**Background**

Depots that handle empty EUR pallets still stack them by hand, at about 25 kg each. A small maker of warehouse equipment wants to sell them a pair of floor-level hydraulic pallet stackers and destackers. A low machine serves order pickers whose long forks carry two pallets in line. A tall one serves hand pallet trucks. The first pairs go to depots that have agreed to try them.

**Goals**

- Low machine: two stacks of 15, one behind the other, lifting 1,000 kg in all. Tall machine: one stack of 20, lifting 750 kg.
- A truck brings or takes the bottom pallet at floor level, over no step, with at least 80 mm free above it. Up to five pallets can be released together.
- One stacking cycle takes 12 s at most.
- The stack stays up if power, oil pressure or a hose fails, and cannot be let go while it hangs.
- Nobody can reach the moving load through the mouth without stopping it.

**Constraints**

- Pallets to EN 13698-1: 800 x 1,200 x 144 mm, used ones up to 147 mm high, side openings 382.5 x 100 mm. Truck forks are 540 mm wide and 85 mm high.
- The pair fits a floor area 4.2 m wide and 5 m deep, under 4.5 m of clear height, on concrete without a pit.
- Lane guides and side protection stand a 3 kN push from a truck. The sides of the magazine stand 1 kN from a pallet.
- Indoors, dusty, 5 to 35 °C. Supply 400 V three-phase, 16 A; electrics IP54.
- A 2 t crane unloads either machine.
- 20 pairs a year, at a middle price.
- The maker is a sheet-metal and welding shop. It cannot pay for dies or moulds, and cannot machine a frame after welding, beyond tapping threads in it.

# The design

**What has to be lifted, and from where**

Thirty dry pallets weigh 750 kg and twenty weigh 500 kg, so the ratings of 1,000 and 750 kg leave room for wet wood. The bottom pallet must stand on bare floor with a truck in front of it. That rules out a table underneath. The machine has to hold the second pallet and everything above it.

I first consider a forklift mast at the rear with long arms. In the low machine the load's middle is 1.25 m ahead of the rear wall, so 1,000 kg makes 9.81 x 1.25 = 12 kN m on the mast. Holding the pallets from both sides is far kinder. The hooks then hang only about 0.2 m from the cylinders. I put the lift inside two side walls, each 242 mm thick, with 856 mm between them. That leaves 28 mm beside a pallet, and the columns' 60 degree bevels open the mouth to 1,000 mm.

**Taking hold under the deck**

The side openings give 100 mm of height. A pawl pivoted level with the opening would need 80 mm to reach the pallet and 65 mm under its deck. Folded down, it would hang 145 mm, and the deck's underside is only 122 mm above the floor. Sliding pins would fit, but every pin needs its own guide, and the low machine has four a side. I choose hooks on one shaft a side. The shaft lies 110 mm above the toes, and the hooks swing in from below through 70 degrees.

The load tries to swing a hook out again. With 1,000 kg bearing at the toe tips, each shaft sees 4,905 N x 0.145 m = 711 N m. On the 60 mm crank that is about 12 kN in the links. A cylinder holding this alone at 65 bar would need a 49 mm bore, and would drop the stack if its hose failed. A toggle does better. A 25/16 ram pushes the knee 12 mm past centre onto a stop, and the stack then presses it there, oil or no oil. The stop takes about 4 kN from the stack, and up to 3 kN more from the ram.

The same ram could also pull the knee back. I limit its opening line to 12 bar, which gives 290 mm² x 1.2 N/mm² = 348 N. That can free roughly 75 kg bearing at the toe tips, 140 kg at the deck's edge, or 210 kg if the pallet also stands 28 mm off centre. So the opening coil is also fed through two pressure switches, one in each lift line, that close only when the carriage hangs empty, and pallet sensors must see a pallet on the floor.

The tall unit's shaft is 34.8 mm 42CrMo4. Each finger hangs 142 mm outside its bush, so 1,839 N gives 262 N m. The links' 9.2 kN bends the shaft harder, between the bushes: together that makes 540 N m, or 130 MPa, beside the crank's hub. That leaves out the torque and the pin holes inside the hub; the shaft is still to be worked out there, for fatigue too, before release. The low unit's long shaft has two more bearings outside the cheeks. They bolt on with the shaft in place, so the shaft's bearings need no boring in line after welding.

**Lifting both sides together**

Each wall has a 40 mm cylinder pushing the carriage directly. A chain would halve the stroke but double the force and add wear parts. The direct cylinder fits: with 900 mm of lift, the carriage's head ends at 2,135 mm, inside the 2,200 mm wall. Two bores at 65 bar give 16.3 kN. Payload and an estimated 210 kg of carriage and shafts need 11.9 kN, or 47 bar.

The rod is 28 mm. Taken as a bare rod 1,990 mm long it buckles at 15.8 kN, against 8.2 kN at full pressure. A 25 mm rod would give 10 kN, which is too close. A flow divider feeds the two sides, and a cross beam behind the rear wall makes the carriage a stiff U. Each cylinder has a hose-burst valve, and a seat valve of its own in the pack, between divider and hose, holds its load. With one seat valve for both, a cylinder could drain through the other's burst hose. Each line's pressure switch sits on the cylinder's side of its seat valve, and the opening coil needs both, because a single switch would read empty when its own hose burst.

On each side, four 52 mm track rollers run in two mast channels. The overhang is 205 mm from toe tip to cylinder, and the rollers stand 820 mm apart in height. Each roller therefore sees 4,905 x 205 / 820 / 2 = 0.6 kN. Four acetal pads take pitching. With 500 kg on one stack of the low machine and none on the other, a pad sees about 1.8 kN. There I weld a 60 x 10 stiffener along each channel, and add one more tie between each pair of cheeks.

**A frame that nobody machines**

Weldments this size come out a few millimetres off. I let the bolts absorb that. Channels go on with 0 to 4 mm of shims and slotted holes, and are set to the carriage as welded. The magazine is a separate weldment, lowered over the fingers through flared slots, then bolted to the soles and, by its straps, to the top rails.

At twenty pairs a year most pieces are laser-cut plate, folded sheet or sawn tube in S235, with S355 for the carriage. Columns are 4 mm with three folds. Magazine walls are 3 mm, backed by a 60 x 20 tube on each side of every slot. The carriage's lugs are welded to short loose bars and reamed in line before the bars go between the cheeks. Paint is powder, with the roller tracks masked. Covers are 1.5 mm galvanised sheet, hung on pegs and keyholes.

The lane guides are steel posts, channel rails and end blocks. Pine kerbs 70 mm thick stand 98 mm off the side covers. Cylinders, rollers, power pack, cabinet, sensors and push-button station are bought.

**Oil, wires and service**

The pack stands behind the left upper cover and the cabinet behind the right one. Two hoses and one cable hang in loops to the carriage, where a tee block and a sensor box share them out. Ram hoses are as wide as the lift's, because 12 bar has little to spare for losses.

The carriage is built up first. It is lowered onto the cylinder rods, and the channels slide onto its rollers. The magazine, pack, cabinet and cables follow, and on site the anchors, covers, guides and kerbs. With its bolts out a channel slides clear, so rollers and pads can be changed in place.

**Check against the brief**

- Capacity: met. Full sensors end the stacking at 15 and 20 pallets.
- Payload: met on lift force, 16.3 kN against 11.9 kN. Strength isn't shown until the shafts' pin holes are worked out.
- No step: met, nothing crosses the floor inside the mouth. Free height: to be tested; 100 mm is planned, or 94 mm with 147 mm pallets. The lift's switch marks only steps of 145 mm, so the controller times this height from the first one; the second would give 123 mm or more. Five at once: to be tested. There is 145 mm or more above them at full lift, but as the hooks swing into the sixth pallet, their toes can pass its bottom boards by only about 5 mm.
- Cycle: to be tested. Travel is 522 mm. At 11 l/min over two bores, 73 mm/s, that takes 7.2 s, plus two swings of about 1 s. Lowering relies on the carriage's own weight and cold oil slows the fingers.
- Stack held on failure: met for power and oil pressure, by toggles and seat valves. For a burst hose, to be tested: at rest the seat valves keep the two lift lines apart, but in lowering both stand open and the flow divider joins the lines, so both burst valves have to close; the test must include a burst while lowering. Never let go under load: missed. Below about 210 kg it rests on the pressure switches and sensors, not on lack of force. One pallet adds only 245 N, or 1 bar, to the lift lines, which seal friction can hide. So the hooks on both sides must get feelers that cut the opening coil's feed while any deck rests on them. To be worked out are their place in a toe that is 8 mm thick at its tip and has about 5 mm to spare past a bottom board, and leads that follow the 70 degree swing.
- Reach through the mouth: missed. Two light beams at 45 and 180 mm see feet and pallets, not a hand at chest height. High lowering is hold-to-run. Each mouth must get a gate, interlocked so that lift and hooks move only while it is shut. Its height and the stopping time are to be worked out, and it costs the driver time at every pallet.
- Floor area: met, 3.76 x 4.43 m over the feet. Height: met, 3.82 m with twenty 147 mm pallets at full lift.
- Truck push: met in the members if the kerbs are C24 pine, a grade that the model doesn't name yet. The long kerb sees 14 MPa, against 24 MPa, and bends 32 mm at mid-span, with 98 mm to the covers; a guide rail sees 45 MPa, against 235 MPa for S235. Anchors are to be tested in the actual floor.
- Pallet push: to be tested. I estimate 6 mm of give at 1 kN, with 11 mm to the carriage.
- Supply: met, 1.5 kW a machine. Each draws 3.8 A running, so both together take 7.6 A of the 16 A, and a type C breaker passes the brief 20 A at start. IP54: to be tested. The cabinet and the push-button station are bought to it, but the cycle counter and the cabinet's bolt holes are unproven. 5 to 35 °C: to be tested, with the cycle timed at the cold end and the oil's temperature taken at the warm end.
- Crane: to be weighed. The pair is estimated at 2,400 kg and the low body at about 1,240 kg. Four lugs in the top rails lift a body.
- Price: not costed.

Two trade-offs remain. The low machine has one shaft a side for both stacks, so it works them as a pair and starts only with both floor places filled or both empty. Its long side rails are also soft sideways. The 2.67 m mid rail would bend about 7 mm if it took the roller forces alone. The channels share them with the rails above and below, and I want that measured under 1,000 kg. It stays open until then; if the hooks lose hold under the decks, the mid rail must become a stiffer tube.

The model that follows does not yet have the feelers and the gates named in the check. Both hold up its release: no pair goes to a depot without them.

design.py (build123d, millimetres) builds the pieces and their assembly, and ends with product, the parts list, where each made piece names the folder of its shop programs. Part 1 of 4:

FILE: design.py
"""Floor-level hydraulic pallet stackers: a short unit two pallets deep, and a tall unit one pallet deep.

Each unit is a welded frame, a magazine bolted into it, and a U-shaped carriage that two cylinders lift inside the
side walls. Hooks on the carriage swing under a pallet's deck, and a toggle past centre holds them there.
A unit's own frame: x from its centre, y back from the front of the pallets, z from the floor. Places are given for
the right side; the left is its mirror image.
"""

import math
from collections import namedtuple

from build123d import *


# ---- EUR pallet, EN 13698-1
PALLET_W, PALLET_L, PALLET_H = 800, 1200, 144
BOARD, WIDE_BOARD, NARROW_BOARD = 22, 145, 100
STACK_PITCH = 1210  # front stack to rear stack
STACK_GAP = 100  # of the raised stack above the bottom pallet

# ---- The two units
UNIT_PITCH = 1970
BAY = 1240  # to the rear wall, with one stack
REAR_ROOM = 140  # behind the rear wall
Unit = namedtuple("Unit", "name x stacks height pallets payload bay back mid")


def unit(name, x, stacks, height, pallets, payload):
    bay = BAY + (stacks - 1) * STACK_PITCH
    return Unit(name, x, stacks, height, pallets, payload, bay, bay + REAR_ROOM, (PALLET_L + (stacks - 1) * STACK_PITCH) / 2)


SHORT = unit("short", 0, 2, 2330, 6, 1000)
TALL = unit("tall", UNIT_PITCH, 1, 2950, 11, 750)
UNITS = (SHORT, TALL)
RIGHT, LEFT = 1, -1
SIDES = (RIGHT, LEFT)

# ---- Stock: plate, and tube as (width, height, wall)
COVER_T, WALL_T, COLUMN_T, SHELL_T, PLATE_T, CHEEK_T, FINGER_T = 1.5, 3, 4, 5, 10, 15, 20
RAIL = (40, 120, 4)
POST = (80, 80, 4)
WALL_RAIL = (50, 100, 3)
TOP_BAR = (60, 60, 3)
STILE = (40, 40, 3)
UPRIGHT = (50, 50, 3)
HOOP = (30, 60, 3)
BACKSTOP = (30, 60, 3)
RIB = (20, 60, 2)
BEAM = (40, 120, 5)
CROSS_BAR = (50, 50, 5)
CHANNEL = (65, 30, 6)  # lift-truck mast profile, 53 between parallel flanges, for 52 mm rollers
FOOT_GUARD = (40, 140, 4)
GUIDE_RAIL = (160, 65, 7)
KERB_POST = (100, 100, 5)
CLEAR = {5: 5.5, 6: 6.6, 8: 9, 10: 11, 12: 14}  # clearance holes
VENT, TUBE_VENT = 12, 5  # in hollows that are welded shut
SHIM, SHIM_T = 50, 2  # packs of 0 to 4 take up the weldments' tolerance

# ---- Columns
HALF, MOUTH, FRONT = 670, 428, -170  # outer face, inner face, front face
COLUMN_FACE, COLUMN_SIDE, COLUMN_DEPTH, COLUMN_LIP, BEVEL = 170, 210, 260, 30, 60
BEVEL_X = HALF - MOUTH - COLUMN_FACE
BEVEL_Y = BEVEL_X * math.tan(math.radians(BEVEL))
COLUMN_LINE = [(0, COLUMN_SIDE), (0, 0), (-COLUMN_FACE, 0), (MOUTH - HALF, BEVEL_Y), (MOUTH - HALF, COLUMN_DEPTH)]
COLUMN_R = 4
SIGHT_D, PHOTOCELL_ALONG, PHOTOCELL_Z = 20, 36, (45, 180)  # holes for the light beams, along the bevel from the front face
PHOTOCELL_D, SENSOR_PAD, PHOTOCELL_PAD_X = 18, (54, 40), 515  # each optical sensor sits in a pad, sunk behind the face that pallets rub
COUNTER_CUT, COUNTER_AT = (45.4, 22.4), (590, 1600)  # DIN 43700 cut-out for a 48 x 24 instrument
BOX, BOX_WALL, BOX_AT = (100, 250, 70), 3, (647, 1400)
BOX_SCREWS, BOX_WAY, BOX_WAY_D = [(-7, -108), (-7, 112)], (-33, -100), 16  # from the box's centre
BUTTON_PITCH = (33, 66)
FIN, FIN_AT = (105, 380), (591, 1340)
FOOT_GUARD_X, FOOT_GUARD_TOP, FOOT_GUARD_ACCESS = 595, 365, 14
FOOT_GUARD_BOLTS = [(x, z) for x in (-38, 38) for z in (160, 338)]
LABEL_X, LABEL_T = 587, 1
MAKER_PLATE, TYPE_PLATE, DATA_PLATE, NOTICE = (90, 58), (135, 58), (110, 205), (155, 300)

# ---- Frame
SKIN = HALF - COLUMN_T  # outer face of rails and posts
RAIL_IN = SKIN - RAIL[0]
RAIL_FRONT = FRONT + 10
WALL_TOP, POST_TOP = 2200, 2330
RAIL_Z = (PLATE_T + RAIL[1] / 2, 1440, WALL_TOP - RAIL[1] / 2)
COVER_SCREW, CLIP_SCREW, SCREW_ROW = 5, 4, 48  # the row from a rail's middle
COVER_FRONT, COVER_GAP, COVER_EDGE, COVER_INSET = FRONT + COLUMN_LIP + 2, 2, 8, 110
COVER_LIFT, KEYHOLE, PEG_SHOULDER, LOWER_FLANGE, UPPER_FLANGE = 15, 13, (7, 2), 30, 20
LOWER_COVER = (RAIL_Z[0] + SCREW_ROW, RAIL_Z[1] - SCREW_ROW)  # heights of the pegs and of the screws
UPPER_COVER = (RAIL_Z[1] + SCREW_ROW, RAIL_Z[2] - SCREW_ROW)
COLUMN_NOTCH = UPPER_COVER[1] + COVER_EDGE + COVER_LIFT + COVER_GAP
TIE_L, TIE_SCREWS = 2 * (SKIN - POST[0]), (-480, 0, 480)
GLAND_D, GLAND_PLATE, GLAND_INSET, GLAND_NOTCH = 20, (56, 130), 10, 34
SOLE_ANCHOR_X, SOLE_ANCHOR_Y, SOLE_TONGUE_X = 590, 160, 310
WALL_STOP, WALL_STOP_RAMP = (60, 70), (15, 30)
HOIST_LUG, HOIST_HOLE, HOIST_RIM, HOIST_Y = (80, 104), 30, 17, (110, 170)  # from the pallets' front and from the back
OUTER_BAR_Z = 2272
CLEAT, CLEAT_HOLE = (50, 60), 20
SHELF_W, SHELF_ENDS, SHELF_FROM_BACK, SHELF_Z = 144, (-200, 225), 310, RAIL_Z[1] + RAIL[1] / 2
SHELF_BOLTS, SHELF_GUSSET, GEAR_X = [(x, y) for x in (540, 605) for y in (-175, 175)], 140, 555
GEAR_HOLES, FRAME_EARTH = [(x - GEAR_X, y) for x, y in SHELF_BOLTS], (12, 213)  # from the middle of the pack or cabinet
GUSSET, GUSSET_TOE = (100, 175), 12

# ---- Magazine
# The walls lie flush with the columns, the soles' edges and their own top rails, so that a pallet meets no step
WALL_BACK, WALL_FRONT, WALL_FOOT = MOUTH + WALL_T, FRONT + COLUMN_DEPTH + 6, PLATE_T + 1
WALL_HEAD = WALL_TOP - WALL_RAIL[1]
SHEET_TOP = WALL_HEAD + 0.8  # in the rail's rounded corner, where the seam is ground flush
SLOT_W, SLOT_TOP, SLOT_FLARE = 30, 1020, 40
RIB_FROM_SLOT, RIB_FOOT, RIB_FOOT_T, WALL_BOLT_AT, WALL_BOLT_SLOT = 25, (100, 26), 8, 80, (18, 10)
RIB_FOOT_X = WALL_BACK + RIB_FOOT[1] / 2
BAY_SENSOR_Y, BAY_SENSOR_Z = PALLET_L - 30, 60  # it sees the rear block of a pallet that is pushed home
TOP_BAR_Z, RING_POST_H, EYE_BOSS_H, EYE_POST_D = 2282, 80, 40, 44
STRAP, STRAP_ROOT, STRAP_HOLE = (184, 50), MOUTH + 8, 14  # the wide hole lets the magazine be set
BACKSTOP_X, BACKSTOP_H, BACKSTOP_LEAD = 350, 880, 45
EXTENSION, EXTENSION_INSET = (950, 715), 75  # of the hole in its upper rear corner
FULL_PAD_Y, FULL_PAD_LAP = 550, 10  # the tall unit's full sensor looks over the left sheet, so that 19 pallets rise far enough to let the last one in
BAR_LUG_INSET, RAIL_VENT = 290, 18
HOOP_Z, HOOP_R, UPRIGHT_X, UPRIGHT_TOP = (2375, 2785), 90, 335, 2940

# ---- Lift. On the carriage, u runs outward from the finger shaft, v up from it, and y back from the mast's middle
SHAFT_X, SHAFT_D, SHAFT_CHAMFER, SHAFT_LOW, LIFT = 480, 35, 1, 215, 900
FINGER_DROP, FINGER_REACH, FINGER_Y, FINGER_BOSS = 110, 145, 300, 32
SHAFT_Z = PALLET_H + STACK_GAP + PALLET_H - BOARD + FINGER_DROP
BEAM_U, BEAM_V, CROSS_BEAM_GAP = 30, 45, 40  # outer face; underside; behind the rear wall
BEAM_X = SHAFT_X + BEAM_U - BEAM[0] / 2
CHEEK_IN, CHEEK_U, CHEEK_V, CHEEK_NOSE = 150, 142, (-135, 1020), 36
CHEEK_OUT = CHEEK_IN + CHEEK_T
HANGER_Y, HANGER_TAB, HANGER_PLAY, HANGER_HOLE = 760, (50, 100), 3, 15  # the wide holes let a hanger find the shaft's line
HANGER_TAB_AT = (BEAM_U + HANGER_TAB[0] / 2, BEAM_V + BEAM[1] / 2)
HANGER_BOLTS = [(HANGER_TAB_AT[0] + HANGER_PLAY, HANGER_TAB_AT[1] + v) for v in (-30, 30)]
BUSH_D, BUSH_FLANGE, BUSH_PRESS, BUSH_CLOSES, SHAFT_PLAY = 45, (55, 4), 0.08, 0.06, 0.2  # the bore closes as the bush is pressed in
CHANNEL_Y, CHANNEL_Z = CHEEK_OUT + 6 + CHANNEL[1], (RAIL_Z[0] - 30, RAIL_Z[2] + 30)  # its back; its ends
# Each channel is bolted to the three rails: shims set it across the machine and slots along it, to the carriage as welded
CHANNEL_SEAT, CHANNEL_CLEAT, CHANNEL_BOLT_AT, CHANNEL_SLOT = (50, 60), (42, 50), 22, (17, CLEAR[10])
STIFFENER_W, CHEEK_TIE_V = 60, 600  # unequal stacks pitch the short unit's carriage: its channels are stiffened, and its cheeks have one more tie
CHANNEL_X = RAIL_IN - CHEEK_T - SHIM_T  # its outer flange
TRACK_U = CHANNEL_X - CHANNEL[0] / 2 - SHAFT_X
ROLLER_D, ROLLER_W, ROLLER_STUD, ROLLER_SHANK, ROLLER_THREAD, ROLLER_PLAY = 52, 24, 20, 40.5, 21, 0.5  # KR 52
ROLLER_WASHER_T, ROLLER_NUT_H = 6, 10
ROLLERS = [(TRACK_U + ROLLER_PLAY, 60), (TRACK_U - ROLLER_PLAY, 880)]  # the load tips the cheek's head inward
PAD_D, PAD_L, PAD_SEAT, PADS = 44, CHANNEL_Y - CHANNEL[2] - CHEEK_OUT - 0.5, 18, [(TRACK_U, -5), (TRACK_U, 815)]
LIFT_U, LIFT_PIN, LIFT_EYE, LIFT_CLOSED, LIFT_SPARE = 60, 20, 25, 1085, 5
LIFT_BORE, LIFT_ROD, LIFT_TUBE = 40, 28, 50
LIFT_PORT, LIFT_ELBOW, LIFT_HOSE_END = 48, (50, -17), 105  # from the base pin: the port's height, the elbow's y and height, and y where the hose begins
LUG, LUG_PIN = 50, 35
LIFT_FOOT_Z = PLATE_T + LUG_PIN
LIFT_HEAD_V = LIFT_FOOT_Z + LIFT_CLOSED + LIFT_SPARE - SHAFT_LOW
STOP_W, STOP_H = 60, SHAFT_LOW + CHEEK_V[0] - PLATE_T
TAB, WINDOW_D, WINDOW_PITCH = (26, 40), 20, PALLET_H + 1  # pallets are 144 to 147 high
WINDOW_U = TRACK_U - CHANNEL[0] / 2 - TAB[0] / 2
WINDOWS = [(WINDOW_U, LIFT_HEAD_V - k * WINDOW_PITCH) for k in range(6)]
SENSOR_D, SENSOR_L, SENSOR_SEAT, SENSOR_GAP = 12, 50, 17, 2  # the lift switches are set with the carriage midway in its pads' play
LIFT_SENSOR_Z = (SHAFT_LOW + CHEEK_V[0] + 25, SHAFT_LOW + LIFT_HEAD_V, SHAFT_LOW + LIFT + CHEEK_V[1] - 15)

# ---- Toggle
TOGGLE_Y, TOGGLE_PIN, LINK, LINK_R, SIDE_PLAY, PIN_PLAY = 85, 16, 71, 17, 0.5, 0.06
CRANK, CRANK_ANGLE, SWING = 60, -20, 70  # angles from straight down, outward
HUB_D, HUB_L, HUB_PINS, HUB_PIN, FINGER_PIN, CRANK_BOSS = 56, 80, (13, 36), 12, 10, 38
BAR_U, LOWER_BAR_V = 115, -102
PIVOT, RAM_PIN, EAR = (119, -45), (BAR_U, 247), (36, 28)
RAM_CLOSED, RAM_BORE, RAM_ROD, RAM_TUBE, RAM_EYE, RAM_PORT = 230, 25, 16, 35, 20, (42, 30, 15)
INNER_Y = FINGER_T / 2 + SIDE_PLAY + PLATE_T / 2  # middles of the inner and outer pairs of plates
OUTER_Y = INNER_Y + PLATE_T + SIDE_PLAY
LINK_TIE, LINK_TIE_AT = 8, 26  # a grooved pin keeps each pair of links square
PIN_HEAD, PIN_RIM, PIN_FILLET, PIN_END, PIN_FLOAT = 4, 3, 0.5, 5, 0.8
CIRCLIP = {16: (15.2, 1.0, 3.7, 2.2), 20: (19, 1.2, 4, 2.6)}  # DIN 471: groove, thickness, lug, back
CARRIAGE_BOX_FROM_BACK, CARRIAGE_BOX_V, CARRIAGE_BOX_SCREWS = 370, 105, (-58, 58)


def crank_pin(angle):
    return CRANK * math.sin(math.radians(angle)), -CRANK * math.cos(math.radians(angle))


def knee_locked():
    """Where the two links meet when the knee has dropped past centre."""
    (u, v), (pu, pv) = crank_pin(CRANK_ANGLE), PIVOT
    span = math.dist((u, v), PIVOT)
    sag = math.sqrt(LINK**2 - span**2 / 4)
    return (u + pu) / 2 + sag * (pv - v) / span, (v + pv) / 2 - sag * (pu - u) / span


CRANK_PIN, KNEE = crank_pin(CRANK_ANGLE), knee_locked()
RAM_STROKE = math.dist(RAM_PIN, KNEE) - RAM_CLOSED
# One switch sees the end of the knee pin only in the last 6 mm before its stop, well past centre; the other sees the vane when the fingers are out
KNEE_SENSOR, VANE_SENSOR = (WINDOW_U, KNEE[1] - 4), crank_pin(CRANK_ANGLE + SWING)
KNEE_GAP = 1.5  # set close, since the pin and its links float away from the switch

# ---- Floor guides and kerbs
GUIDE_X, GUIDE_W, GUIDE_D, GUIDE_H, GUIDE_SLANT, SHELL_R = 490, 275, 95, 245, 17, 5
GUIDE_POST_Y, GUIDE_BLOCK_Y = -485, -1410  # inner end of the post's front plate and of the block's back plate, where the shells meet them
GUIDE_FALL = math.tan(math.radians(GUIDE_SLANT))
GUIDE_SHELL_H = GUIDE_H - PLATE_T - SHELL_T
SHELL_LINE = [(0, 0), (0, GUIDE_D), (GUIDE_W, GUIDE_D - GUIDE_W * GUIDE_FALL), (GUIDE_W, -GUIDE_W * GUIDE_FALL)]
SHELL_FOLD = [*SHELL_LINE[:3], (GUIDE_W, (SHELL_T - GUIDE_W) * GUIDE_FALL)]  # the legs end square, on their inner edges
GUIDE_RAIL_X, GUIDE_RAIL_Z, GUIDE_GUSSET_Y = 495, 110, -590
GUIDE_RAIL_L = GUIDE_POST_Y - GUIDE_BLOCK_Y - 2 * SHELL_T / math.cos(math.radians(GUIDE_SLANT))
POST_FACE_L, BLOCK_BACK_L = 368, 287
POST_FOOT_LINE = [(-5, 145), (400, 145), (400, -132), (190, -68), (190, -160), (-5, -160)]  # from the post's inner front corner
POST_FOOT_ANCHORS = [(375, 100), (140, -130)]
BLOCK_FOOT_LINE = [(-5, 25), (295, 25), (295, -200), (-5, -200)]  # from the block's inner rear corner
BLOCK_FOOT_ANCHORS = [(115, 0), (250, -25)]
KERB, KERB_Z = (70, 220), 125
KERB_X = GUIDE_X + GUIDE_W
KERB_BOLT_Z, KERB_BOLT_Y, KERB_POST_BEHIND = (65, 185), GUIDE_POST_Y - 35, 160
KERB_FOOT, KERB_FOOT_ANCHOR = (235, 140), 90
NUT_BAR = (160, 40)

# ---- Power pack and cabinet
TANK, MOTOR_Y, MOTOR_D, MOTOR_L, BELL_H, BLOCK, BLOCK_Y = (170, 310, 205), 60, 174, 283, 40, (130, 90, 70), -100
OIL_PORTS = [(-31, 16), (-13, -16), (5, 16), (23, -16)]  # x and z, staggered for the spanner: two for the rams, two for the lift
PRESSURE_SWITCH_X, PRESSURE_SWITCH_L, PRESSURE_PORT = (-52, 52), 55, (14, 12)  # one for each lift line; M14 x 1.5, and its length
SEAT_VALVE_X = (-16, 22)  # one for each lift line
CABINET, CABINET_T, LID_D = (180, 400, 500), 1.5, 15
LID_SCREWS = [(y * (CABINET[1] / 2 - 9), CABINET[2] / 2 + z * (CABINET[2] / 2 - 9)) for y in SIDES for z in SIDES]
PANEL_X = 12 - CABINET[0] / 2  # face of the mounting plate
DIN_RAIL, DIN_Z, DIN_SCREW = (35, 7.5, 1, 340), (380, 190), 158  # EN 60715 top-hat rail
ENTRY, ENTRY_Z = (110, 70), 70
FRONT_ENTRY = {"full 1": (-40, 18, 5), "top switch": (-24, 18, 5), "full 2": (12, 18, 5),  # x, z and diameter of each cable
               "counter": (-36, 0, 5), "high photocell": (-14, 0, 5), "low photocell": (8, 0, 5), "panel": (34, 0, 10),
               "pitch switch": (-36, -18, 5), "low switch": (-12, -18, 5), "bay 1": (12, -18, 5), "bay 2": (36, -18, 5)}
REAR_ENTRY = {"lift valve": (-40, 18, 6), "finger valve": (-26, 18, 6), "motor": (-10, 18, 10), "mains": (12, 14, 12),
              "pressure switch": (-40, 0, 5), "low sender": (-26, 0, 5), "high sender": (-12, 0, 5), "carriage": (-13, -18, 8), "earth": (FRAME_EARTH[0], -14, 4)}
SECOND_STACK = ("bay 2", "full 2")
GLAND_AT = (GEAR_X + REAR_ENTRY["mains"][0], SHELF_Z + PLATE_T + ENTRY_Z + REAR_ENTRY["mains"][1])
CLIP_WALL, CLIP_TAB, HOSE_CLIP_REACH, CABLE_CLIP_REACH, CLIP_STAGGER = 2.3, 1.6, 15, 13, 10
# On the mid tie: x of the hose, how far aside its screw lies, and the height from the tie's middle
HOSE_CLIPS = [(GEAR_X + x, way * HOSE_CLIP_REACH, way * CLIP_STAGGER) for (x, _), way in zip(OIL_PORTS, (-1, 1))]
CABLE_CLIPS = [(GEAR_X + REAR_ENTRY["carriage"][0], -CABLE_CLIP_REACH, 0)]
Device = namedtuple("Device", "rail y width height depth")
ISOLATOR, BREAKER = Device(0, 120, 54, 85, 70), Device(0, 66, 45, 90, 80)
CONTACTORS = (Device(0, 16, 45, 78, 86), Device(0, -34, 45, 78, 86))
SAFETY_RELAY, SUPPLY = Device(0, -84, 45, 100, 114), Device(0, -132, 40, 125, 114)
CONTROLLER, TERMINALS = Device(1, 88, 125, 90, 60), Device(1, -64, 170, 70, 48)
HANDLE_Z, HANDLE_D, HANDLE_BOSS, HANDLE_SHAFT, HANDLE_WINDOW = DIN_Z[ISOLATOR.rail], 22, 25, 6, (90, 105)
LIGHT_BEAMS = ("low sender", "high sender", "low photocell", "high photocell")
FIELD_CABLES = ("panel", *LIGHT_BEAMS, "top switch", "pitch switch", "low switch", "bay 1", "full 1", *SECOND_STACK, "pressure switch", "counter",
                "carriage", "lift valve", "finger valve", "motor")
WAYS = {name: 9 * (k - (len(FIELD_CABLES) - 1) / 2) for k, name in enumerate(FIELD_CABLES)}
EARTHS = {"mains": (168, 270), "motor": (75, 122), "frame": (150, 122)}  # each earth wire has a screw of its own
PANEL_SCREWS, PANEL_THREAD = [*EARTHS.values(), *((y * DIN_SCREW, z) for y in SIDES for z in DIN_Z)], 7
POLES, CLAMP_DEPTH, CLAMP_H = (-16, 0, 16), 22, 3


def rail_length(u):
    return u.back - POST[0] - RAIL_FRONT


def cover_width(u):
    """The last cover of a side is folded round the rear post."""
    return (u.back + 2 * COVER_GAP - COVER_FRONT) / u.stacks - COVER_GAP


def cover_middles(u):
    return [COVER_FRONT + cover_width(u) / 2 + k * (cover_width(u) + COVER_GAP) for k in range(u.stacks)]


def cover_holes(u):
    return [k * (cover_width(u) / 2 - COVER_INSET) for k in (-1, 0, 1)]


def cover_screws(u):
    return [middle + y for middle in cover_middles(u) for y in cover_holes(u)]


def finger_places(u):
    return [PALLET_L / 2 + k * STACK_PITCH + y - u.mid for k in range(u.stacks) for y in (-FINGER_Y, FINGER_Y)]


def rib_places(u, along):
    """A rib stands on each side of every slot. Gives y so far along its foot, and the way in which the foot points."""
    return [(u.mid + y + way * (RIB_FROM_SLOT + along), way) for y in finger_places(u) for way in SIDES]


def strap_places(u):
    return [200, u.back - 280] if u is TALL else [200, u.mid + 395, u.back - 280]


def bar_lug_places(u):
    return [BAR_LUG_INSET, *[u.mid] * (u.stacks - 1), u.bay - BAR_LUG_INSET]


def beam_ends(u):
    return u.mid - (CHEEK_OUT if u is TALL else HANGER_Y + CHEEK_T / 2) - 20, u.bay + CROSS_BEAM_GAP + BEAM[0]


def shaft_length(u):
    return 2 * (max(finger_places(u)) + FINGER_T)


def shaft_holes(u):
    hub_end = CHEEK_IN - BUSH_FLANGE[1] - SIDE_PLAY
    vane = FINGER_T / 2 - hub_end
    return [(y, FINGER_PIN) for y in (*finger_places(u), vane)] + [(hub_end - y, HUB_PIN) for y in HUB_PINS]


def kerb_length(u):
    return u.back + KERB_POST_BEHIND + KERB_POST[0] / 2 - (GUIDE_POST_Y - (GUIDE_W + KERB[0] / 2) * GUIDE_FALL)


def column_length(u):
    return u.height - PLATE_T - COLUMN_T


def column_holes(u, side):
    """Round holes in a column's front face: x and z in the unit's frame, and diameter."""
    holes = [(FOOT_GUARD_X + x, z, CLEAR[8]) for x, z in FOOT_GUARD_BOLTS] if u is SHORT else []
    if side == RIGHT:
        holes += [(BOX_AT[0] + x, BOX_AT[1] + z, CLEAR[5]) for x, z in BOX_SCREWS]
        holes += [(BOX_AT[0] + BOX_WAY[0], BOX_AT[1] + BOX_WAY[1], BOX_WAY_D)]
    return holes


BEVEL_WAY = (-math.cos(math.radians(BEVEL)), math.sin(math.radians(BEVEL)))
BEVEL_IN = (BEVEL_WAY[1], -BEVEL_WAY[0], 0)
PHOTOCELL_AT = (-COLUMN_FACE + PHOTOCELL_ALONG * BEVEL_WAY[0], PHOTOCELL_ALONG * BEVEL_WAY[1])
ON_FLOOR = (Align.CENTER, Align.CENTER, Align.MIN)
HANGING = (Align.CENTER, Align.CENTER, Align.MAX)


# ---------------------------------------------------------------- Stock shapes


def tube_section(size, plane=Plane.YZ):
    w, h, wall = size
    with BuildSketch(plane) as section:
        RectangleRounded(w, h, 2 * wall)
        RectangleRounded(w - 2 * wall, h - 2 * wall, wall, mode=Mode.SUBTRACT)
    return section.sketch


def tube(size, length, holes=()):
    """Sawn tube along X about its middle. Holes (x, z, diameter) go through the +Y wall."""
    with BuildPart() as part:
        extrude(tube_section(size), amount=length / 2, both=True)
        for x, z, d in holes:
            with Locations(Location((x, size[0] / 2, z), (90, 0, 0))):
                Cylinder(d / 2, 2 * size[2] + 2, mode=Mode.SUBTRACT)
    return part.part


def channel_section(size):
    w, h, wall = size
    with BuildSketch(Plane.YZ) as section:
        Rectangle(w, h, align=(Align.CENTER, Align.MIN))
        with Locations((0, wall)):
            Rectangle(w - 2 * wall, h, align=(Align.CENTER, Align.MIN), mode=Mode.SUBTRACT)
    return section.sketch


def plate(outline, thickness, holes=(), corner=2, slots=()):
    """Cut plate about z = 0. The outline is a list of corners, or the length and width of a centred rectangle. Slots lie along X."""
    with BuildPart() as part:
        with BuildSketch() as flat:
            if isinstance(outline, list):
                Polygon(*outline, align=None)
            else:
                Rectangle(*outline)
            fillet(flat.vertices(), corner)
            for x, y, d in holes:
                with Locations((x, y)):
                    Circle(d / 2, mode=Mode.SUBTRACT)
            for x, y, size in slots:
                with Locations((x, y)):
                    SlotOverall(*size, mode=Mode.SUBTRACT)
        extrude(amount=thickness / 2, both=True)
    return part.part


def folded_section(line, thickness, radius):
    """Section of a sheet whose outside follows the line, which turns right at each bend."""
    ways = [(Vector(b) - Vector(a)).normalized() for a, b in zip(line, line[1:])]
    inward = [Vector(w.Y, -w.X) for w in ways]
    mitres = [inward[0], *((a + b) / (1 + a.dot(b)) for a, b in zip(inward, inward[1:])), inward[-1]]
    inside = [Vector(p) + m * thickness for p, m in zip(line, mitres)]
    with BuildSketch() as section:
        with BuildLine():
            FilletPolyline(*line, radius=radius + thickness)
            FilletPolyline(*inside, radius=radius)
            Line(line[0], inside[0])
            Line(line[-1], inside[-1])
        make_face()
    return section.sketch


def lead_in(part, diameter, size=0.5):
    """Chamfers both mouths of the bores of that diameter that run along Z."""
    mouths = [e for e in part.edges().filter_by(GeomType.CIRCLE) if abs(2 * e.radius - diameter) < 0.01]
    chamfer(mouths, size)


# ---------------------------------------------------------------- Frame


def column(u, side):
    """Folded shell about its outer front corner. Below the top rail the outer flange is a lip, and the covers close it."""
    with BuildPart() as shell:
        extrude(folded_section(COLUMN_LINE, COLUMN_T, COLUMN_R), amount=column_length(u), dir=(0, 0, 1))
        with Locations((0, COLUMN_LIP, 0)):
            Box(4 * COLUMN_T, COLUMN_SIDE, COLUMN_NOTCH - PLATE_T, align=(Align.CENTER, Align.MIN, Align.MIN), mode=Mode.SUBTRACT)
        for x, z, d in column_holes(u, side):
            with Locations(Location((x - HALF, 0, z - PLATE_T), (90, 0, 0))):
                Cylinder(d / 2, 3 * COLUMN_T, mode=Mode.SUBTRACT)
        with Locations(*[Plane((*PHOTOCELL_AT, z - PLATE_T), z_dir=BEVEL_IN) for z in PHOTOCELL_Z]):
            Cylinder(SIGHT_D / 2, 3 * COLUMN_T, mode=Mode.SUBTRACT)
        if side == RIGHT:
            with Locations((COUNTER_AT[0] - HALF, 0, COUNTER_AT[1] - PLATE_T)):
                Box(COUNTER_CUT[0], 3 * COLUMN_T, COUNTER_CUT[1], mode=Mode.SUBTRACT)
        else:
            mirror(about=Plane.YZ, mode=Mode.REPLACE)
    return shell.part


def make_short_right_column():
    return column(SHORT, RIGHT)


def make_short_left_column():
    return column(SHORT, LEFT)


def make_tall_right_column():
    return column(TALL, RIGHT)


def make_tall_left_column():
    return column(TALL, LEFT)


def make_column_cap():
    return plate(COLUMN_LINE[::-1], COLUMN_T, corner=COLUMN_R + COLUMN_T)


def sole(u):
    """Floor plate of one side, in the unit's x and y. The side wall's ribs are bolted to it, and its tongue carries the rear wall's stop"""
    behind = u.bay + WALL_T
    outline = [(HALF, FRONT), (HALF, u.back), (SOLE_TONGUE_X, u.back), (SOLE_TONGUE_X, behind), (MOUTH, behind), (MOUTH, FRONT + BEVEL_Y), (HALF - COLUMN_FACE, FRONT)]
    anchors = [(SOLE_ANCHOR_X, y, CLEAR[12]) for y in (SOLE_ANCHOR_Y, u.back - SOLE_ANCHOR_Y)]
    threads = [(RIB_FOOT_X, y, 8) for y, _ in rib_places(u, WALL_BOLT_AT)]
    return plate(outline, PLATE_T, [*anchors, *threads, (SKIN - POST[0] / 2, u.back - POST[0] / 2, VENT)])


def make_long_sole():
    return sole(SHORT)


def make_sole():
    return sole(TALL)


def rail_holes(u, rows):
    return [(y - RAIL_FRONT - rail_length(u) / 2, z, COVER_SCREW) for y in cover_screws(u) for z in rows]


def edge_rail(u):
    """Tapped in both walls, so that it serves at the top and the bottom of either side."""
    with BuildPart() as rail:
        add(tube(RAIL, rail_length(u)))
        with Locations(*[Location((x, 0, z), (90, 0, 0)) for x, z, _ in rail_holes(u, [SCREW_ROW])]):
            Cylinder(COVER_SCREW / 2, RAIL[0] + 2, mode=Mode.SUBTRACT)
    return rail.part


def make_long_edge_rail():
    return edge_rail(SHORT)


def make_edge_rail():
    return edge_rail(TALL)


def make_long_mid_rail():
    return tube(RAIL, rail_length(SHORT), rail_holes(SHORT, [-SCREW_ROW, SCREW_ROW]))


def make_mid_rail():
    return tube(RAIL, rail_length(TALL), rail_holes(TALL, [-SCREW_ROW, SCREW_ROW]))


def make_edge_tie():
    return tube(RAIL, TIE_L, [(x, SCREW_ROW, COVER_SCREW) for x in TIE_SCREWS])


def make_mid_tie():
    """The covers are screwed to its rear wall, the clips of the hanging loops to its front one"""
    with BuildPart() as tie:
        add(tube(RAIL, TIE_L, [(x, z, COVER_SCREW) for x in TIE_SCREWS for z in (-SCREW_ROW, SCREW_ROW)]))
        for side, clips in ((LEFT, HOSE_CLIPS), (RIGHT, CABLE_CLIPS)):
            with Locations(*[Location((side * (x + reach), 0, z), (90, 0, 0)) for x, reach, z in clips]):
                Cylinder(CLIP_SCREW / 2, RAIL[0], align=ON_FLOOR, mode=Mode.SUBTRACT)
    return tie.part


GLAND_PLATE_AT = ((TIE_L - GLAND_PLATE[0]) / 2, SHELF_Z + GLAND_PLATE[1] / 2)


def make_gland_plate():
    return plate(GLAND_PLATE, WALL_T, [(GLAND_AT[0] - GLAND_PLATE_AT[0], GLAND_AT[1] - GLAND_PLATE_AT[1], GLAND_D + 0.4)])


POST_L = POST_TOP - PLATE_T - COLUMN_T


def make_rear_post():
    return tube(POST, POST_L)


def make_post_cap():
    return plate(POST[:2], COLUMN_T, corner=2 * POST[2])


OUTER_BAR_L = TALL.back - POST[0] - FRONT - COLUMN_SIDE + 40  # laps the column's flange


def make_outer_bar():
    return tube(STILE, OUTER_BAR_L)


CHANNEL_L = CHANNEL_Z[1] - CHANNEL_Z[0]


def make_guide_channel():
    with BuildPart() as channel:
        extrude(channel_section(CHANNEL), amount=CHANNEL_L / 2, both=True)
    return channel.part


def make_channel_cleat():
    """With its bolts out, a channel slides clear of the rollers and pads, and they can be changed in place."""
    return plate(CHANNEL_CLEAT, PLATE_T, slots=[(CHANNEL_BOLT_AT - CHANNEL_CLEAT[0] / 2, 0, CHANNEL_SLOT)])


def make_channel_stiffener():
    """Stitched on edge to the back of a channel of the short unit, in place of the cleats; the channel is straightened afterwards"""
    slots = [(CHANNEL_BOLT_AT - STIFFENER_W / 2, z - sum(CHANNEL_Z) / 2, CHANNEL_SLOT) for z in RAIL_Z]
    return plate((STIFFENER_W, CHANNEL_L), PLATE_T, slots=slots)


def make_channel_seat():
    return plate(CHANNEL_SEAT, CHEEK_T, [(0, 0, 10)])


def make_sensor_tab():
    return plate(TAB, PLATE_T, [(0, 0, SENSOR_D)])


def make_sensor_pad():
    return plate(SENSOR_PAD, PLATE_T, [(0, 0, PHOTOCELL_D)])


def make_hoist_lug():
    """From the top rail inward. A unit is lifted by four of these, under a spreader frame"""
    (w, h), edge = HOIST_LUG, HOIST_HOLE / 2 + HOIST_RIM
    return plate([(0, -h / 2), (w - h / 2, -h / 2), (w, 0), (w, h / 2), (0, h / 2)], CHEEK_T, [(w - edge, h / 2 - edge, HOIST_HOLE)], corner=5)


def lug(width, reach, thickness, bore):
    """An eye about its bore, on a foot at y = -reach."""
    with BuildPart() as part:
        with BuildSketch():
            Circle(width / 2)
            Rectangle(width, reach, align=(Align.CENTER, Align.MAX))
            Circle(bore / 2, mode=Mode.SUBTRACT)
        extrude(amount=thickness / 2, both=True)
        lead_in(part, bore)
    return part.part


def make_lift_lug():
    return lug(LUG, LUG_PIN, CHEEK_T, LIFT_PIN)


def make_stop_block():
    return plate((STOP_W, STOP_H), FINGER_T)


def make_wall_stop():
    """Its ramp leads the rear wall down to its place, and it takes the knock of a pallet that is pushed home."""
    (w, h), (run, rise) = WALL_STOP, WALL_STOP_RAMP
    return plate([(0, 0), (w, 0), (w, h), (run, h), (0, h - rise)], FINGER_T)


def make_cleat():
    return plate(CLEAT, PLATE_T, [(CLEAT_HOLE - CLEAT[0] / 2, 0, 10)])


SHELF_X = SKIN - COVER_GAP - SHELF_W / 2


def make_shelf():
    (front, rear), half = SHELF_ENDS, SHELF_W / 2
    earth = (GEAR_X + FRAME_EARTH[0] - SHELF_X, FRAME_EARTH[1], 5)
    return plate([(-half, front), (half, front), (half, rear), (-half, rear)], PLATE_T, [*((x - SHELF_X, y, 8) for x, y in SHELF_BOLTS), earth], corner=5)


def make_gusset():
    w, h = GUSSET
    return plate([(0, 0), (w, 0), (w, GUSSET_TOE), (GUSSET_TOE, h), (0, h)], PLATE_T)


def make_panel_fin():
    return plate(FIN, SHELL_T)


FOOT_GUARD_L = FOOT_GUARD_TOP - PLATE_T - COLUMN_T
FOOT_GUARD_HOLES = [(z - PLATE_T - FOOT_GUARD_L / 2, x) for x, z in FOOT_GUARD_BOLTS]


def make_foot_guard():
    """The screws bear on its rear wall; their heads pass through the front one."""
    with BuildPart() as guard:
        extrude(tube_section(FOOT_GUARD), amount=FOOT_GUARD_L / 2, both=True)
        with Locations(*[Location((x, 0, z), (90, 0, 0)) for x, z in FOOT_GUARD_HOLES]):
            Cylinder(CLEAR[8] / 2, FOOT_GUARD[0], align=HANGING, mode=Mode.SUBTRACT)
            Cylinder(FOOT_GUARD_ACCESS / 2, FOOT_GUARD[0], align=ON_FLOOR, mode=Mode.SUBTRACT)
    return guard.part


def make_foot_guard_cap():
    return plate(FOOT_GUARD[:2], COLUMN_T, corner=2 * FOOT_GUARD[2])


# ---------------------------------------------------------------- Covers and plates


def cover_openings(places, rows, window=None):
    """From the lower row. Forks sit on the pegs and keyholes hang on the screws, which stay in the frame:
    with them eased, a cover is lifted and comes off. The window, at that x, frees the isolator's handle"""
    top = rows[1] - rows[0]
    with BuildSketch() as openings:
        with Locations(*[(x, -COVER_EDGE) for x in places]):
            SlotCenterToCenter(2 * COVER_EDGE, PEG_SHOULDER[0] + 0.5, rotation=90)
        with Locations(*[(x, top - COVER_LIFT / 2) for x in places]):
            SlotCenterToCenter(COVER_LIFT, CLEAR[COVER_SCREW], rotation=90)
        with Locations(*[(x, top - COVER_LIFT) for x in places]):
            Circle(KEYHOLE / 2)
        if window is not None:
            with Locations((window, SHELF_Z + PLATE_T + HANDLE_Z - COVER_LIFT / 2 - rows[0])):
                RectangleRounded(*HANDLE_WINDOW, 10)
    return openings.sketch


def cover_line(u, rows):
    half, flange = cover_width(u) / 2, LOWER_FLANGE if rows == LOWER_COVER else UPPER_FLANGE
    return [(-half, -flange), (-half, 0), (half, 0), (half, -flange)]


def flange_ends(rows):
    """The flanges lie between the rails, with room above for the lift."""
    clear = RAIL[1] / 2 - SCREW_ROW + 2 * COVER_GAP
    return clear, rows[1] - rows[0] - clear - COVER_LIFT


def handle_place(u):
    """Forward from the middle of the right side's last cover."""
    return cover_middles(u)[-1] - (u.back - SHELF_FROM_BACK + ISOLATOR.y)


def side_cover(u, rows, window=None):
    """From the middle of its lower row, on its outer face. Both upright edges are folded inward, to stiffen them"""
    (start, end), height = flange_ends(rows), rows[1] - rows[0] + 2 * COVER_EDGE
    with BuildPart() as cover:
        with Locations((0, 0, -COVER_EDGE)):
            Box(cover_width(u) - 4 * COVER_T, COVER_T, height, align=(Align.CENTER, Align.MAX, Align.MIN))
        with BuildSketch(Plane.XY.offset(start)):
            add(folded_section(cover_line(u, rows), COVER_T, COVER_T))
        extrude(amount=end - start, dir=(0, 0, 1))
        with BuildSketch(Plane.XZ):
            add(cover_openings(cover_holes(u), rows, window))
        extrude(amount=2 * COVER_T, both=True, mode=Mode.SUBTRACT)
    return cover.part


def rear_cover(rows):
    """Its upright edges lie on the rear posts."""
    w, h = SKIN - LOWER_FLANGE - 2 * COVER_GAP, rows[1] - rows[0]
    with BuildPart() as cover:
        add(plate([(-w, -COVER_EDGE), (w, -COVER_EDGE), (w, h + COVER_EDGE), (-w, h + COVER_EDGE)], COVER_T))
        extrude(cover_openings(TIE_SCREWS, rows), amount=COVER_T, both=True, mode=Mode.SUBTRACT)
    return cover.part


def make_short_lower_cover():
    return side_cover(SHORT, LOWER_COVER)


def make_short_upper_cover():
    return side_cover(SHORT, UPPER_COVER)


def make_short_switch_cover():
    return side_cover(SHORT, UPPER_COVER, handle_place(SHORT))


def make_tall_lower_cover():
    return side_cover(TALL, LOWER_COVER)


def make_tall_upper_cover():
    return side_cover(TALL, UPPER_COVER)


def make_tall_switch_cover():
    return side_cover(TALL, UPPER_COVER, handle_place(TALL))


def make_rear_lower_cover():
    return rear_cover(LOWER_COVER)


def make_rear_upper_cover():
    """The notch is open below, so that the cover comes off with the mains cable in place"""
    with BuildPart() as cover:
        add(rear_cover(UPPER_COVER))
        with BuildSketch():
            with Locations((GLAND_AT[0], 0)):
                SlotCenterToCenter(2 * (GLAND_AT[1] - UPPER_COVER[0]), GLAND_NOTCH, rotation=90)
        extrude(amount=COVER_T, both=True, mode=Mode.SUBTRACT)
    return cover.part


def make_maker_plate():
    return plate(MAKER_PLATE, LABEL_T)


def make_type_plate():
    return plate(TYPE_PLATE, LABEL_T)


def make_data_plate():
    return plate(DATA_PLATE, LABEL_T)


def make_notice():
    return plate(NOTICE, LABEL_T)


# ---------------------------------------------------------------- Magazine


def side_wall(width):
    """From its rear edge at floor level, forward. The slots are open and flared below, to go down over the fingers"""
    with BuildPart() as wall:
        with BuildSketch():
            with Locations((0, WALL_FOOT)):
                Rectangle(width, SHEET_TOP - WALL_FOOT, align=(Align.MIN, Align.MIN))
            with Locations(*[(BAY - PALLET_L / 2 + y, 0) for y in (-FINGER_Y, FINGER_Y)]):
                SlotOverall(2 * SLOT_TOP, SLOT_W, rotation=90, mode=Mode.SUBTRACT)
                Polygon((-RIB_FROM_SLOT, 0), (RIB_FROM_SLOT, 0), (SLOT_W / 2, WALL_FOOT + SLOT_FLARE), (-SLOT_W / 2, WALL_FOOT + SLOT_FLARE), align=None, mode=Mode.SUBTRACT)
            with Locations((BAY - BAY_SENSOR_Y, BAY_SENSOR_Z)):
                Circle(SIGHT_D / 2, mode=Mode.SUBTRACT)
        extrude(amount=WALL_T / 2, both=True)
    return wall.part


def make_side_wall():
    return side_wall(BAY - WALL_FRONT)


def make_second_side_wall():
    return side_wall(STACK_PITCH)


def make_rear_wall():
    return plate((2 * WALL_BACK, SHEET_TOP - WALL_FOOT), WALL_T)


RIB_L = WALL_HEAD - PLATE_T - RIB_FOOT_T


def make_wall_rib():
    """Backs the edge of a slot, from the sole to the top rail"""
    return tube(RIB, RIB_L, [(0, 0, TUBE_VENT)])


def make_rib_foot():
    return plate(RIB_FOOT, RIB_FOOT_T, slots=[(WALL_BOLT_AT - RIB_FOOT[0] / 2, 0, WALL_BOLT_SLOT)])


def wall_rail_length(u):
    return u.bay - WALL_FRONT


def make_long_wall_rail():
    return tube(WALL_RAIL, wall_rail_length(SHORT))


def make_wall_rail():
    length = wall_rail_length(TALL)
    return tube(WALL_RAIL, length, [(y - WALL_FRONT - length / 2, 0, RAIL_VENT) for y in bar_lug_places(TALL)])


REAR_WALL_RAIL_L = 2 * (MOUTH + WALL_RAIL[0])


def make_rear_wall_rail():
    return tube(WALL_RAIL, REAR_WALL_RAIL_L)


def make_long_top_bar():
    return tube(TOP_BAR, wall_rail_length(SHORT))


def make_top_bar():
    return tube(TOP_BAR, wall_rail_length(TALL) - TOP_BAR[0])


BAR_LUG = (80, TOP_BAR_Z - TOP_BAR[1] / 2 - WALL_TOP)


def make_bar_lug():
    return plate(BAR_LUG, PLATE_T)


STILE_L = WALL_HEAD - WALL_FOOT


def make_stile():
    return tube(STILE, STILE_L)


STRAP_BOLT_X = RAIL_IN - CLEAT[0] + CLEAT_HOLE


def make_strap():
    return plate(STRAP, PLATE_T, [(STRAP_BOLT_X - STRAP_ROOT - STRAP[0] / 2, 0, STRAP_HOLE)])


def make_backstop():
    """Its head is cut on the slant, to lead a stack down past it"""
    with BuildPart() as stop:
        extrude(tube_section(BACKSTOP), amount=BACKSTOP_H + BACKSTOP[0], dir=(1, 0, 0))
        lead = math.radians(BACKSTOP_LEAD)
        split(bisect_by=Plane((BACKSTOP_H, 0, 0), z_dir=(math.cos(lead), -math.sin(lead), 0)), keep=Keep.BOTTOM)
    return stop.part


def eye_post(height):
    """The eyes lift the magazine alone, with slings round the front of its top bars."""
    with BuildPart() as post:
        Cylinder(EYE_POST_D / 2, height, align=ON_FLOOR)
        Cylinder(20 / 2, height, align=ON_FLOOR, mode=Mode.SUBTRACT)  # M20
        chamfer(post.edges().filter_by(GeomType.CIRCLE).group_by(SortBy.RADIUS)[-1], 1)
    return post.part


def make_eye_boss():
    return eye_post(EYE_BOSS_H)


def make_ring_post():
    with BuildPart() as post:
        Cylinder(EYE_POST_D / 2, RING_POST_H, align=ON_FLOOR)
        chamfer(post.edges().filter_by(GeomType.CIRCLE), 1)
        with Locations((0, 0, RING_POST_H)):
            Cylinder(20 / 2, EYE_BOSS_H, align=HANGING, mode=Mode.SUBTRACT)  # M20
    return post.part


def make_extension_sheet():
    return plate(EXTENSION, WALL_T, [(EXTENSION[0] / 2 - EXTENSION_INSET, EXTENSION[1] / 2 - EXTENSION_INSET, SIGHT_D)], corner=5)


HOOP_X = WALL_BACK + HOOP[0] / 2
HOOP_LEG = TALL.bay + WALL_RAIL[0] + HOOP[0] / 2 - WALL_FRONT


def make_extension_hoop():
    with BuildPart() as hoop:
        with BuildLine() as path:
            FilletPolyline((HOOP_X, 0), (HOOP_X, HOOP_LEG), (-HOOP_X, HOOP_LEG), (-HOOP_X, 0), radius=HOOP_R)
        sweep(tube_section(HOOP, Plane((HOOP_X, 0, 0), x_dir=(-1, 0, 0), z_dir=(0, 1, 0))), path=path.line)
    return hoop.part


UPRIGHT_L = UPRIGHT_TOP - WALL_TOP


def make_extension_upright():
    return tube(UPRIGHT, UPRIGHT_L)


# ---------------------------------------------------------------- Carriage


def beam_length(u):
    return beam_ends(u)[1] - beam_ends(u)[0]


def beam_holes(u):
    return [(u.back - CARRIAGE_BOX_FROM_BACK - sum(beam_ends(u)) / 2 + y, 0, 5) for y in CARRIAGE_BOX_SCREWS]


def make_long_beam():
    return tube(BEAM, beam_length(SHORT), beam_holes(SHORT))


def make_beam():
    return tube(BEAM, beam_length(TALL), beam_holes(TALL))


CROSS_BEAM_L = 2 * BEAM_X - BEAM[0]


def make_cross_beam():
    return tube(BEAM, CROSS_BEAM_L, [(0, 0, TUBE_VENT)])


def make_cross_bar():
    return tube(CROSS_BAR, 2 * CHEEK_IN, [(0, 0, TUBE_VENT)])


def make_cheek():
    low, high = CHEEK_V
    with BuildPart() as cheek:
        with BuildSketch() as flat:
            Polygon((-CHEEK_NOSE, BEAM_V), (-CHEEK_NOSE, low), (CHEEK_U, low), (CHEEK_U, high), (BEAM_U, high), (BEAM_U, BEAM_V), align=None)
            fillet(flat.vertices(), 5)
            Circle(BUSH_D / 2, mode=Mode.SUBTRACT)
            for places, d in ((WINDOWS, WINDOW_D), (ROLLERS, ROLLER_STUD), (PADS, 8), ((KNEE_SENSOR, VANE_SENSOR), SENSOR_D)):
                with Locations(*places):
                    Circle(d / 2, mode=Mode.SUBTRACT)
        extrude(amount=CHEEK_T / 2, both=True)
        lead_in(cheek, BUSH_D)
        lead_in(cheek, ROLLER_STUD)
    return cheek.part


def make_hanger():
    """An outer bearing of the long shaft. It is bolted to its tab with the shaft in place, and so stands in line with the cheeks."""
    near, top, touch = BEAM_U + HANGER_PLAY, HANGER_TAB_AT[1] + HANGER_TAB[1] / 2, CHEEK_NOSE * math.sin(math.radians(45))
    far = near + HANGER_TAB[0]
    with BuildPart() as hanger:
        with BuildSketch() as flat:
            Polygon((0, 0), (touch, -touch), (far, far - 2 * touch), (far, top), (near, top), (near, CHEEK_NOSE), (0, CHEEK_NOSE), align=None)
            fillet(flat.vertices().filter_by(lambda p: p.X > BEAM_U), 5)
            Circle(CHEEK_NOSE)
            Circle(BUSH_D / 2, mode=Mode.SUBTRACT)
            with Locations(*HANGER_BOLTS):
                Circle(HANGER_HOLE / 2, mode=Mode.SUBTRACT)
        extrude(amount=CHEEK_T / 2, both=True)
        lead_in(hanger, BUSH_D)
    return hanger.part


def make_hanger_tab():
    return plate(HANGER_TAB, CHEEK_T, [(u - HANGER_TAB_AT[0], v - HANGER_TAB_AT[1], 10) for u, v in HANGER_BOLTS])


def make_toggle_lug():
    """Carries the rocker's pivot at its origin, and has the nose that the knee lands on."""
    way = (Vector(KNEE) - Vector(PIVOT)).normalized()
    under = Vector(-way.Y, way.X) * LINK_R
    seat, back = LOWER_BAR_V + CROSS_BAR[1] / 2 - PIVOT[1], BAR_U - CROSS_BAR[0] / 2 - PIVOT[0]
    root, tip, r = under + way * 20, under + way * (LINK + 10), LINK_R + 1
    with BuildPart() as part:
        with BuildSketch():
            Polygon((r, 0), (-r, 0), root, tip, (tip.X, tip.Y - 16), (back, seat - 42), (back, seat), (r, seat), align=None)
            Circle(r)
            Circle(TOGGLE_PIN / 2, mode=Mode.SUBTRACT)
        extrude(amount=PLATE_T / 2, both=True)
        lead_in(part, TOGGLE_PIN)
    return part.part


def make_ram_ear():
    return lug(*EAR, PLATE_T, TOGGLE_PIN)

BUSH_LINE = [
    (SHAFT_D / 2 + BUSH_CLOSES / 2, 0.5 - BUSH_FLANGE[1]), (SHAFT_D / 2 + BUSH_CLOSES / 2 + 0.5, -BUSH_FLANGE[1]), (BUSH_FLANGE[0] / 2, -BUSH_FLANGE[1]),
    (BUSH_FLANGE[0] / 2, 0), (BUSH_D / 2 + BUSH_PRESS / 2, 0), (BUSH_D / 2 + BUSH_PRESS / 2, CHEEK_T - 1), (BUSH_D / 2 - 0.5, CHEEK_T),
    (SHAFT_D / 2 + BUSH_CLOSES / 2 + 0.5, CHEEK_T), (SHAFT_D / 2 + BUSH_CLOSES / 2, CHEEK_T - 0.5)]


def make_shaft_bush():
    with BuildPart() as bush:
        with BuildSketch(Plane.XZ):
            Polygon(*BUSH_LINE, align=None)
        revolve(axis=Axis.Z)
    return bush.part


PAD_SLEEVE, PAD_FLANGE, PAD_COUNTERBORE, PAD_CHAMFER = 11, 1.5, 16, 2


def make_slide_pad():
    with BuildPart() as pad:
        Cylinder(PAD_D / 2, PAD_L, align=ON_FLOOR)
        chamfer(pad.edges().sort_by(Axis.Z)[-1], PAD_CHAMFER)
        with Locations((0, 0, PAD_L)):
            CounterBoreHole(PAD_SLEEVE / 2, PAD_COUNTERBORE / 2, PAD_L - PAD_SEAT + PAD_FLANGE)
    return pad.part


def finger_shaft(u):
    with BuildPart() as shaft:
        Cylinder((SHAFT_D - SHAFT_PLAY) / 2, shaft_length(u))
        chamfer(shaft.edges().filter_by(GeomType.CIRCLE), SHAFT_CHAMFER)
        for z, d in shaft_holes(u):
            with Locations(Location((0, 0, z), (0, 90, 0))):
                Cylinder(d / 2, SHAFT_D + 2, mode=Mode.SUBTRACT)
    return shaft.part


def make_long_finger_shaft():
    return finger_shaft(SHORT)


def make_finger_shaft():
    return finger_shaft(TALL)


def make_finger():
    """A hook: its toe lies level under the deck, and its sole slopes to clear the pallet's bottom board."""
    top, boss = -FINGER_DROP, FINGER_BOSS
    with BuildPart() as finger:
        with BuildSketch() as flat:
            Polygon((boss, 0), (-boss, 0), (-boss, top), (-FINGER_REACH, top), (-FINGER_REACH, top - 8), (-50, top - 36), (0, top - 36), (boss, top), align=None)
            corners = flat.vertices().filter_by(lambda p: p.Y < -1)
            fillet(corners.filter_by(lambda p: p.X > 1 - FINGER_REACH), 12)
            fillet(flat.vertices().group_by(Axis.X)[0], 3)
            Circle(boss)
            Circle(SHAFT_D / 2, mode=Mode.SUBTRACT)
        extrude(amount=FINGER_T / 2, both=True)
        lead_in(finger, SHAFT_D)
        Cylinder(FINGER_PIN / 2, 2 * boss + 2, rotation=(0, 90, 0), mode=Mode.SUBTRACT)
    return finger.part


def lever_outline(boss, tip):
    """Round the shaft and round the crank pin, joined by tangents."""
    lean = math.asin((boss - tip) / CRANK)
    across, down = math.cos(lean), -math.sin(lean)
    with BuildSketch() as outline:
        with Locations(Rot(0, 0, CRANK_ANGLE)):
            Polygon((boss * across, boss * down), (-boss * across, boss * down), (-tip * across, tip * down - CRANK), (tip * across, tip * down - CRANK), align=None)
        Circle(boss)
        with Locations(CRANK_PIN):
            Circle(tip)
    return outline.sketch


def make_vane():
    """The shaft's collar, with the flag for the switch that says the fingers are out."""
    with BuildPart() as vane:
        extrude(lever_outline(FINGER_BOSS, 12), amount=FINGER_T / 2, both=True)
        Cylinder(SHAFT_D / 2, FINGER_T, mode=Mode.SUBTRACT)
        lead_in(vane, SHAFT_D)
        Cylinder(FINGER_PIN / 2, 2 * FINGER_BOSS + 4, rotation=(0, 90, 0), mode=Mode.SUBTRACT)
    return vane.part


def make_crank_arm():
    with BuildPart() as arm:
        extrude(lever_outline(CRANK_BOSS, LINK_R), amount=FINGER_T / 2, both=True)
        Cylinder(HUB_D / 2 + 0.2, FINGER_T, mode=Mode.SUBTRACT)
        with Locations(CRANK_PIN):
            Cylinder(TOGGLE_PIN / 2, FINGER_T, mode=Mode.SUBTRACT)
        lead_in(arm, TOGGLE_PIN)
    return arm.part


def make_crank_hub():
    with BuildPart() as hub:
        Cylinder(HUB_D / 2, HUB_L, align=ON_FLOOR)
        Cylinder(SHAFT_D / 2, HUB_L, align=ON_FLOOR, mode=Mode.SUBTRACT)
        chamfer(hub.edges().filter_by(GeomType.CIRCLE), 0.5)
        with Locations(*[Location((0, 0, z), (0, 90, 0)) for z in HUB_PINS]):
            Cylinder(HUB_PIN / 2, HUB_D + 2, mode=Mode.SUBTRACT)
    return hub.part


def make_toggle_link():
    with BuildPart() as link:
        with BuildSketch():
            with Locations((LINK / 2, 0)):
                SlotCenterToCenter(LINK, 2 * LINK_R)
            with Locations((0, 0), (LINK, 0)):
                Circle(TOGGLE_PIN / 2, mode=Mode.SUBTRACT)
            with Locations((LINK_TIE_AT, 0)):
                Circle(LINK_TIE / 2, mode=Mode.SUBTRACT)
        extrude(amount=PLATE_T / 2, both=True)
        lead_in(link, TOGGLE_PIN)
    return link.part


LIFT_GRIP = LIFT_EYE + 2 * (SIDE_PLAY + CHEEK_T)
SHORT_GRIP, LONG_GRIP = 2 * INNER_Y + PLATE_T, 2 * OUTER_Y + PLATE_T


def pin(d, grip):
    """Headed pin from under its head, with a DIN 471 groove."""
    groove, clip = CIRCLIP[d][:2]
    with BuildPart() as part:
        Cylinder(d / 2 + PIN_RIM, PIN_HEAD, align=HANGING)
        Cylinder((d - PIN_PLAY) / 2, grip + PIN_END, align=ON_FLOOR)
        chamfer(part.edges().sort_by(Axis.Z)[-1], 1)
        fillet(part.edges().filter_by(GeomType.CIRCLE).group_by(Axis.Z)[1].sort_by(SortBy.RADIUS)[0], PIN_FILLET)
        with BuildSketch(Plane.XY.offset(grip + PIN_FLOAT)):
            Circle(d / 2)
            Circle(groove / 2, mode=Mode.SUBTRACT)
        extrude(amount=clip + 0.1, mode=Mode.SUBTRACT)
    return part.part


def make_lift_pin():
    return pin(LIFT_PIN, LIFT_GRIP)


def make_long_toggle_pin():
    return pin(TOGGLE_PIN, LONG_GRIP)


def make_short_toggle_pin():
    return pin(TOGGLE_PIN, SHORT_GRIP)


# ---------------------------------------------------------------- Floor guides


def make_block_shell():
    with BuildPart() as shell:
        extrude(folded_section(SHELL_FOLD, SHELL_T, SHELL_R), amount=GUIDE_SHELL_H / 2, both=True)
    return shell.part


POST_SHELL_HOLES = [(KERB_BOLT_Y - GUIDE_POST_Y, z - KERB_Z) for z in KERB_BOLT_Z]
SHELL_Z = PLATE_T + GUIDE_SHELL_H / 2


def make_post_shell():
    with BuildPart() as shell:
        extrude(folded_section(SHELL_FOLD, SHELL_T, SHELL_R), amount=GUIDE_SHELL_H / 2, both=True)
        with Locations(*[Location((GUIDE_W, y, z), (0, 90, 0)) for y, z in POST_SHELL_HOLES]):
            Cylinder(CLEAR[10] / 2, 3 * SHELL_T, mode=Mode.SUBTRACT)
    return shell.part


def make_shell_cap():
    return plate(SHELL_LINE[::-1], SHELL_T, corner=SHELL_R + SHELL_T)


def make_post_face():
    return plate((POST_FACE_L, GUIDE_H - PLATE_T), SHELL_T)


def make_block_back():
    return plate((BLOCK_BACK_L, GUIDE_H - PLATE_T), SHELL_T)


def make_post_foot():
    return plate(POST_FOOT_LINE[::-1], PLATE_T, [*((x, y, CLEAR[12]) for x, y in POST_FOOT_ANCHORS), (GUIDE_W / 2, 5, VENT)], corner=5)


def make_block_foot():
    return plate(BLOCK_FOOT_LINE[::-1], PLATE_T, [*((x, y, CLEAR[12]) for x, y in BLOCK_FOOT_ANCHORS), (GUIDE_W / 2, -90, VENT)], corner=5)


def make_guide_rail():
    """Channel from the post forward, its back to the lane; both ends are cut to the slant."""
    with BuildPart() as rail:
        extrude(channel_section(GUIDE_RAIL), amount=GUIDE_RAIL_L, both=True)
        for end, keep in ((-GUIDE_RAIL_L / 2, Keep.TOP), (GUIDE_RAIL_L / 2, Keep.BOTTOM)):
            split(bisect_by=Plane((end, 0, 0), z_dir=(1, 0, -GUIDE_FALL)), keep=keep)
    return rail.part


def make_nut_bar():
    """Welded inside each post, it gives the kerb's bolts their thread"""
    return plate(NUT_BAR, PLATE_T, [(z - KERB_Z, 0, 10) for z in KERB_BOLT_Z])


def make_kerb_post():
    return tube(KERB_POST, GUIDE_SHELL_H, [(z - KERB_Z, 0, CLEAR[10]) for z in KERB_BOLT_Z])


def make_kerb_post_cap():
    return plate(KERB_POST[:2], SHELL_T, corner=2 * KERB_POST[2])


KERB_FOOT_X = KERB_X + 10
